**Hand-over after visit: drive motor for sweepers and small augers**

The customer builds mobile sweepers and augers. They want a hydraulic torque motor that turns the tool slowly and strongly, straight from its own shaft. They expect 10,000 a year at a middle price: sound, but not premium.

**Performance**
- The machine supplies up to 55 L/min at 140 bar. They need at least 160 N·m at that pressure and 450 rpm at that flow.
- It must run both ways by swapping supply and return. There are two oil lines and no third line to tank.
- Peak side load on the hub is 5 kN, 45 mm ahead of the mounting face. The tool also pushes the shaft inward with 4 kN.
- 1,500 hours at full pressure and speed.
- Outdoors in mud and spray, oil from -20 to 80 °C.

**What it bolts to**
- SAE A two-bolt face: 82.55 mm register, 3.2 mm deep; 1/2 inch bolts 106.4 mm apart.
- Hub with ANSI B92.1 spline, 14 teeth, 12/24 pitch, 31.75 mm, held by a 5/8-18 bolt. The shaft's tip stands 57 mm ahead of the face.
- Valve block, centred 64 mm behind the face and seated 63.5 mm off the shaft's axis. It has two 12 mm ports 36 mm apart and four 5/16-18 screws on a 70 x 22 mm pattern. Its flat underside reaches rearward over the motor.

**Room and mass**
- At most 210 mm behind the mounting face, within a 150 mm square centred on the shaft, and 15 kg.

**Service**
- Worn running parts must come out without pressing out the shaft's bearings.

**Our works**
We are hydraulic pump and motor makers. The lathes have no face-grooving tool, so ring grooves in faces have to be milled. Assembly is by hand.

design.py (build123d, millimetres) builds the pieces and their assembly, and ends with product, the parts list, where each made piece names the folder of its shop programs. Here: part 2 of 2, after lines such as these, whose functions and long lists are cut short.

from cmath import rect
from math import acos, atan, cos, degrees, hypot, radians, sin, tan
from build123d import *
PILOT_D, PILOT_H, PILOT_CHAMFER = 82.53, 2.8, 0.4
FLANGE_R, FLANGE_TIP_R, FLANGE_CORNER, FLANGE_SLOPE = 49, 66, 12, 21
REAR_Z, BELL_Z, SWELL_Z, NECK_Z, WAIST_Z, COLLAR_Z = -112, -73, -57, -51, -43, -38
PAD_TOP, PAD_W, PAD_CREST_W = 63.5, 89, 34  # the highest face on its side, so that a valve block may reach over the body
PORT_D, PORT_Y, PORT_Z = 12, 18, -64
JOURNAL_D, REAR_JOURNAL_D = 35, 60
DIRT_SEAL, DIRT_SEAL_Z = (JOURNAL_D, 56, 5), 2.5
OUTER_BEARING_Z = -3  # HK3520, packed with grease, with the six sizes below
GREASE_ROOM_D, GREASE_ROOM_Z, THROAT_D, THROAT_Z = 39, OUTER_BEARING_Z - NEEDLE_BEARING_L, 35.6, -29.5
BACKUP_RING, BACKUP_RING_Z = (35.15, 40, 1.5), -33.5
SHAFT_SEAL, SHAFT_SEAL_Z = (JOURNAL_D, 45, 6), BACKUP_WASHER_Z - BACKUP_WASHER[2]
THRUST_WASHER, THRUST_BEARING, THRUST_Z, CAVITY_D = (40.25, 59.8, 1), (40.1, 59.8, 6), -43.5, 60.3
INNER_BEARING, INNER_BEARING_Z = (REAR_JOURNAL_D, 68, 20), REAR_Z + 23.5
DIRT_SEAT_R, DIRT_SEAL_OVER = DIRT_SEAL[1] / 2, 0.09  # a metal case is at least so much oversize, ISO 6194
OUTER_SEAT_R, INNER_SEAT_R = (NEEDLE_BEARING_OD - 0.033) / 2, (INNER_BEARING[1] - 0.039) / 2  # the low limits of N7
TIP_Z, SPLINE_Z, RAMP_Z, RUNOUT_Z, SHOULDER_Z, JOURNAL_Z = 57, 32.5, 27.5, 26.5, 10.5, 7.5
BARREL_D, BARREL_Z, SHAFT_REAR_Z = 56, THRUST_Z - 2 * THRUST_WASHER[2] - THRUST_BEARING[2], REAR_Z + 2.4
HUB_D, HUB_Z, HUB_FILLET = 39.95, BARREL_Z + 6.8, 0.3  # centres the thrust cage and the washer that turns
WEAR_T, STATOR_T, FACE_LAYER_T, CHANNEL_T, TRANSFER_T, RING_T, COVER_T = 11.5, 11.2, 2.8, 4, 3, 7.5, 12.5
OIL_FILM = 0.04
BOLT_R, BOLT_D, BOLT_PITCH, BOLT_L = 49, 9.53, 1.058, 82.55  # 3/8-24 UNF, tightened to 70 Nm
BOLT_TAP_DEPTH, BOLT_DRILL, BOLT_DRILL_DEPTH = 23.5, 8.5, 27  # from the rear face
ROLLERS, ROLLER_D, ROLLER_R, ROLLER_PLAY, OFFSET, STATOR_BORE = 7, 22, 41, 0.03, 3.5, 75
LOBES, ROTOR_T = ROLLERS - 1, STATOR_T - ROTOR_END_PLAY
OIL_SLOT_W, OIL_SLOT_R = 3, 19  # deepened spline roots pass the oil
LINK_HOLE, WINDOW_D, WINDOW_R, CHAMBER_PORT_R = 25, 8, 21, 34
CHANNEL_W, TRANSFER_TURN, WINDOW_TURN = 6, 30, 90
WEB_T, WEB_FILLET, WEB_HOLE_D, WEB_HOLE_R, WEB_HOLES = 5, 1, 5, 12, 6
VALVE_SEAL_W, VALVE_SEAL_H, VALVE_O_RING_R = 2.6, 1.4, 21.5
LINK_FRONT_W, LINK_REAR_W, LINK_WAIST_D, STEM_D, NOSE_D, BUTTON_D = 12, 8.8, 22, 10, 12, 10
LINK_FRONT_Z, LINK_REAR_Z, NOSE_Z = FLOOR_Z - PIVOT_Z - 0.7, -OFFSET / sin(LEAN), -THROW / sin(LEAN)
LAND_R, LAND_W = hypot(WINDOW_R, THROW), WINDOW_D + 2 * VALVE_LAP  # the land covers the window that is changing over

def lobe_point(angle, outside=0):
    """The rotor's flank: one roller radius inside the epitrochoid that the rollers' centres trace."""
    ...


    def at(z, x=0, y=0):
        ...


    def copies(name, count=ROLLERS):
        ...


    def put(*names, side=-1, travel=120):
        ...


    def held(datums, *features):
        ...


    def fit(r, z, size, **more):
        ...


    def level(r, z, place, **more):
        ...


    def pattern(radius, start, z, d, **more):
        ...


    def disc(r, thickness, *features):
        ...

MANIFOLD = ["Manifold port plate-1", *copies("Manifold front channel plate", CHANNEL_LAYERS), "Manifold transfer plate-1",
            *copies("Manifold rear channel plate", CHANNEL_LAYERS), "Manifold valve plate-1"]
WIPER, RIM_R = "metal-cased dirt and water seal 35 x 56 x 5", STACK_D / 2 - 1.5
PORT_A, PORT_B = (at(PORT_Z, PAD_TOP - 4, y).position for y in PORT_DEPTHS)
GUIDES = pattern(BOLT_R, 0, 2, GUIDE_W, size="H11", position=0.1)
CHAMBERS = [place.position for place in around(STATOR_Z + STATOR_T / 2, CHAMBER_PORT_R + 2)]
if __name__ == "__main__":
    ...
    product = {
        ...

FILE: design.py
        "order": [
            {"group": "manifold", "steps": [{"put": MANIFOLD[:1]}, *[put(name, travel=20) for name in MANIFOLD[1:]]]},
            {"put": ["Housing-1"]},
            put("Outer bearing cup-1", "Outer bearing needles-1", side=1, travel=40),
            put("Dirt seal case-1", "Dirt seal lip-1", side=1, travel=20),
            *[put(name) for name in ("Backup ring-1", "Backup washer-1", "Shaft seal-1", "Thrust washer-1", "Front thrust bearing-1", "Thrust washer-2")],
            put("Inner bearing cup-1", "Inner bearing needles-1"),
            put("Output shaft-1", travel=170),
            *[put(name) for name in ("Rear thrust bearing-1", "Body seal ring-1", "Drive link-1")],
            {"put": ["Wear plate-1"], "path": [[0, 0, -OFFSET], [-60, 0, 0]]},
            *[put(name) for name in ("Body seal ring-2", "Stator-1", "Rotor-1")],
            put(*copies("Roller")),
            *[put(name) for name in ("Body seal ring-3", "@manifold", "Body seal ring-4", "Commutator ring-1", "Commutator-1",
                                     "Commutator O-ring-1", "Commutator seal-1", "Body seal ring-5", "End cover-1")],
            put(*copies("Bolt seal ring")),
            put(*copies("Stack bolt")),
            {"put": copies("Port O-ring", 2), "from": [0, 0, 1], "travel": 20},
            *[put(name, side=1, travel=40) for name in ("Lock washer-1", "Flat washer-1", "Shaft bolt-1")],
        ],
        "show": [{"move": {"orbit": 360 * LOBES}, "seconds": 4, "steady": True}, {"move": {"orbit": 180 * LOBES}, "seconds": 2, "steady": True}],
        "spec": {
            "mates": [["Housing-1", "SAE A pump", at(0).position, [-1, 0, 0]], ["Housing-1", "5/16-18"], ["Output shaft-1", "5/8-18"],
                      ["Output shaft-1", "ANSI B92.1 spline, 14 teeth, 12/24"]],
            "size": [265, 132, 127],
            "grams": 13200,
            "rpm": 570,
            "use": "vehicle, outdoor",
            "celsius": [-25, 90],
            "work": [{"drive": "orbit", "by": "fluid", "out": "shaft", "travel": 360 / LOBES, "newtons": 200000}],
            "loads": [{"joint": "shaft", "newton_metres": 200}, {"on": "Output shaft-1", "newtons": 4450, "way": [-1, 0, 0]},
                      {"on": "Output shaft-1", "newtons": 6000, "way": [0, 0, -1], "at": at((TIP_Z + SPLINE_Z) / 2).position},
                      {"in": "Housing-1", "bar": 155}],
            # Port A feeds the chambers on one side of the rotor's offset, and those on the other side drain to port B.
            "flows": [{"of": "mineral oil", "bar": 155, "in": PORT_A, "out": CHAMBERS[1]},
                      {"of": "mineral oil", "bar": 155, "in": CHAMBERS[-1], "out": PORT_B}],
        },
        "tolerances": {
            "Housing": held(
                [[0, FLANGE_TIP_R - 3, 0], [PILOT_D / 2, 0, PILOT_H / 2]], fit(PILOT_D / 2, PILOT_H / 2, "js7"),
                *[fit(r, z, size, position=0.03, ra=0.8) for r, z, size in (
                    (DIRT_SEAT_R, DIRT_SEAL_Z - 3, "H7"), (OUTER_SEAT_R, OUTER_BEARING_Z - 10, "H6"), (INNER_SEAT_R, INNER_BEARING_Z - 10, "H6"))],
                *[fit(d / 2, z, "H8", position=0.05, ra=1.6) for d, z in (
                    (THROAT_D, THROAT_Z - 2), (BACKUP_RING[1], BACKUP_RING_Z - 1), (SHAFT_SEAL[1], SHAFT_SEAL_Z - 3), (CAVITY_D, BARREL_Z))],
                level(CAVITY_D / 2 - 3, THRUST_Z, 0.05), level(RIM_R, REAR_Z, 0.05, ra=1.6), level(PAD_TOP, PORT_Z, 0.1, ra=1.6),
                *pattern(BOLT_R, 0, REAR_Z + BOLT_TAP_DEPTH / 2, BOLT_D, position=0.1)),
            "Output shaft": held(
                [[BARREL_D / 2 - 3, 0, BARREL_Z], [JOURNAL_D / 2, 0, OUTER_BEARING_Z - 10]], level(REAR_JOURNAL_D / 2 - 3, SHAFT_REAR_Z, 0.05, ra=0.4),
                *[fit(d / 2, z - 10, "h6", ra=0.2) for d, z in ((JOURNAL_D, OUTER_BEARING_Z), (REAR_JOURNAL_D, INNER_BEARING_Z))],
                fit(HUB_D / 2, BARREL_Z + 2, "h8", ra=0.8)),
            "Drive link": held([[NOSE_D / 2 - OIL_FILM, 0, NOSE_Z]], fit(NOSE_D / 2 - OIL_FILM, NOSE_Z, "h7", ra=0.4)),
            # Thicknesses set the oil films; pockets, rollers and lobes leave 0.01 to 0.07 at each roller.
            "Stator": disc(RIM_R, STATOR_T, *pattern(ROLLER_R, 180, STATOR_T / 2, ROLLER_D, size="H6", position=0.02, ra=0.8), *GUIDES),
            "Roller": disc(0, ROTOR_T, fit((ROLLER_D - ROLLER_PLAY) / 2, ROTOR_T / 2, "h5", ra=0.2)),
            "Rotor": disc(OIL_SLOT_R + 5, ROTOR_T) | {"profile": {"at": [*lobe_point(0), ROTOR_T / 2], "zone": 0.016, "ra": 0.4}},
            "Commutator ring": disc(RIM_R, RING_T),
            "Commutator": disc(LAND_R + 3, RING_T - OIL_FILM, fit(NOSE_D / 2, WEB_T / 2, "H7", ra=0.4),
                               *[fit(LAND_R + side * LAND_W / 2, RING_T - 1, "js7", position=0.03) for side in (-1, 1)]),
            "Commutator seal": held([[LAND_R, 0, VALVE_SEAL_H]], level(LAND_R, 0, 0.05, ra=0.8),
                                    *[fit(LAND_R + side * VALVE_SEAL_W / 2, VALVE_SEAL_H / 2, "js11") for side in (-1, 1)]),
            "Wear plate": disc(RIM_R, WEAR_T),
            # Each running face is flat with the rim on which its piece seats.
            "Manifold port plate": held([[RIM_R, 0, FACE_LAYER_T]], level(WINDOW_R, FACE_LAYER_T, 0.008, ra=0.4), *GUIDES),
            "Manifold valve plate": held([[RIM_R, 0, 0], [LINK_HOLE / 2, 0, 1]], level(CHAMBER_PORT_R, 0, 0.008, ra=0.4),
                                         *pattern(WINDOW_R, WINDOW_TURN, 1, WINDOW_D, size="JS11", position=0.1), *GUIDES),
            "End cover": held([[RIM_R, 0, COVER_T]], level(LAND_R, COVER_T, 0.008, ra=0.4)),
            # Pins through the bolt openings line the layers up for brazing.
            **{f"Manifold {kind} plate": held([[RIM_R, 0, 0]], *GUIDES) for kind in ("front channel", "transfer", "rear channel")},
        },
    }
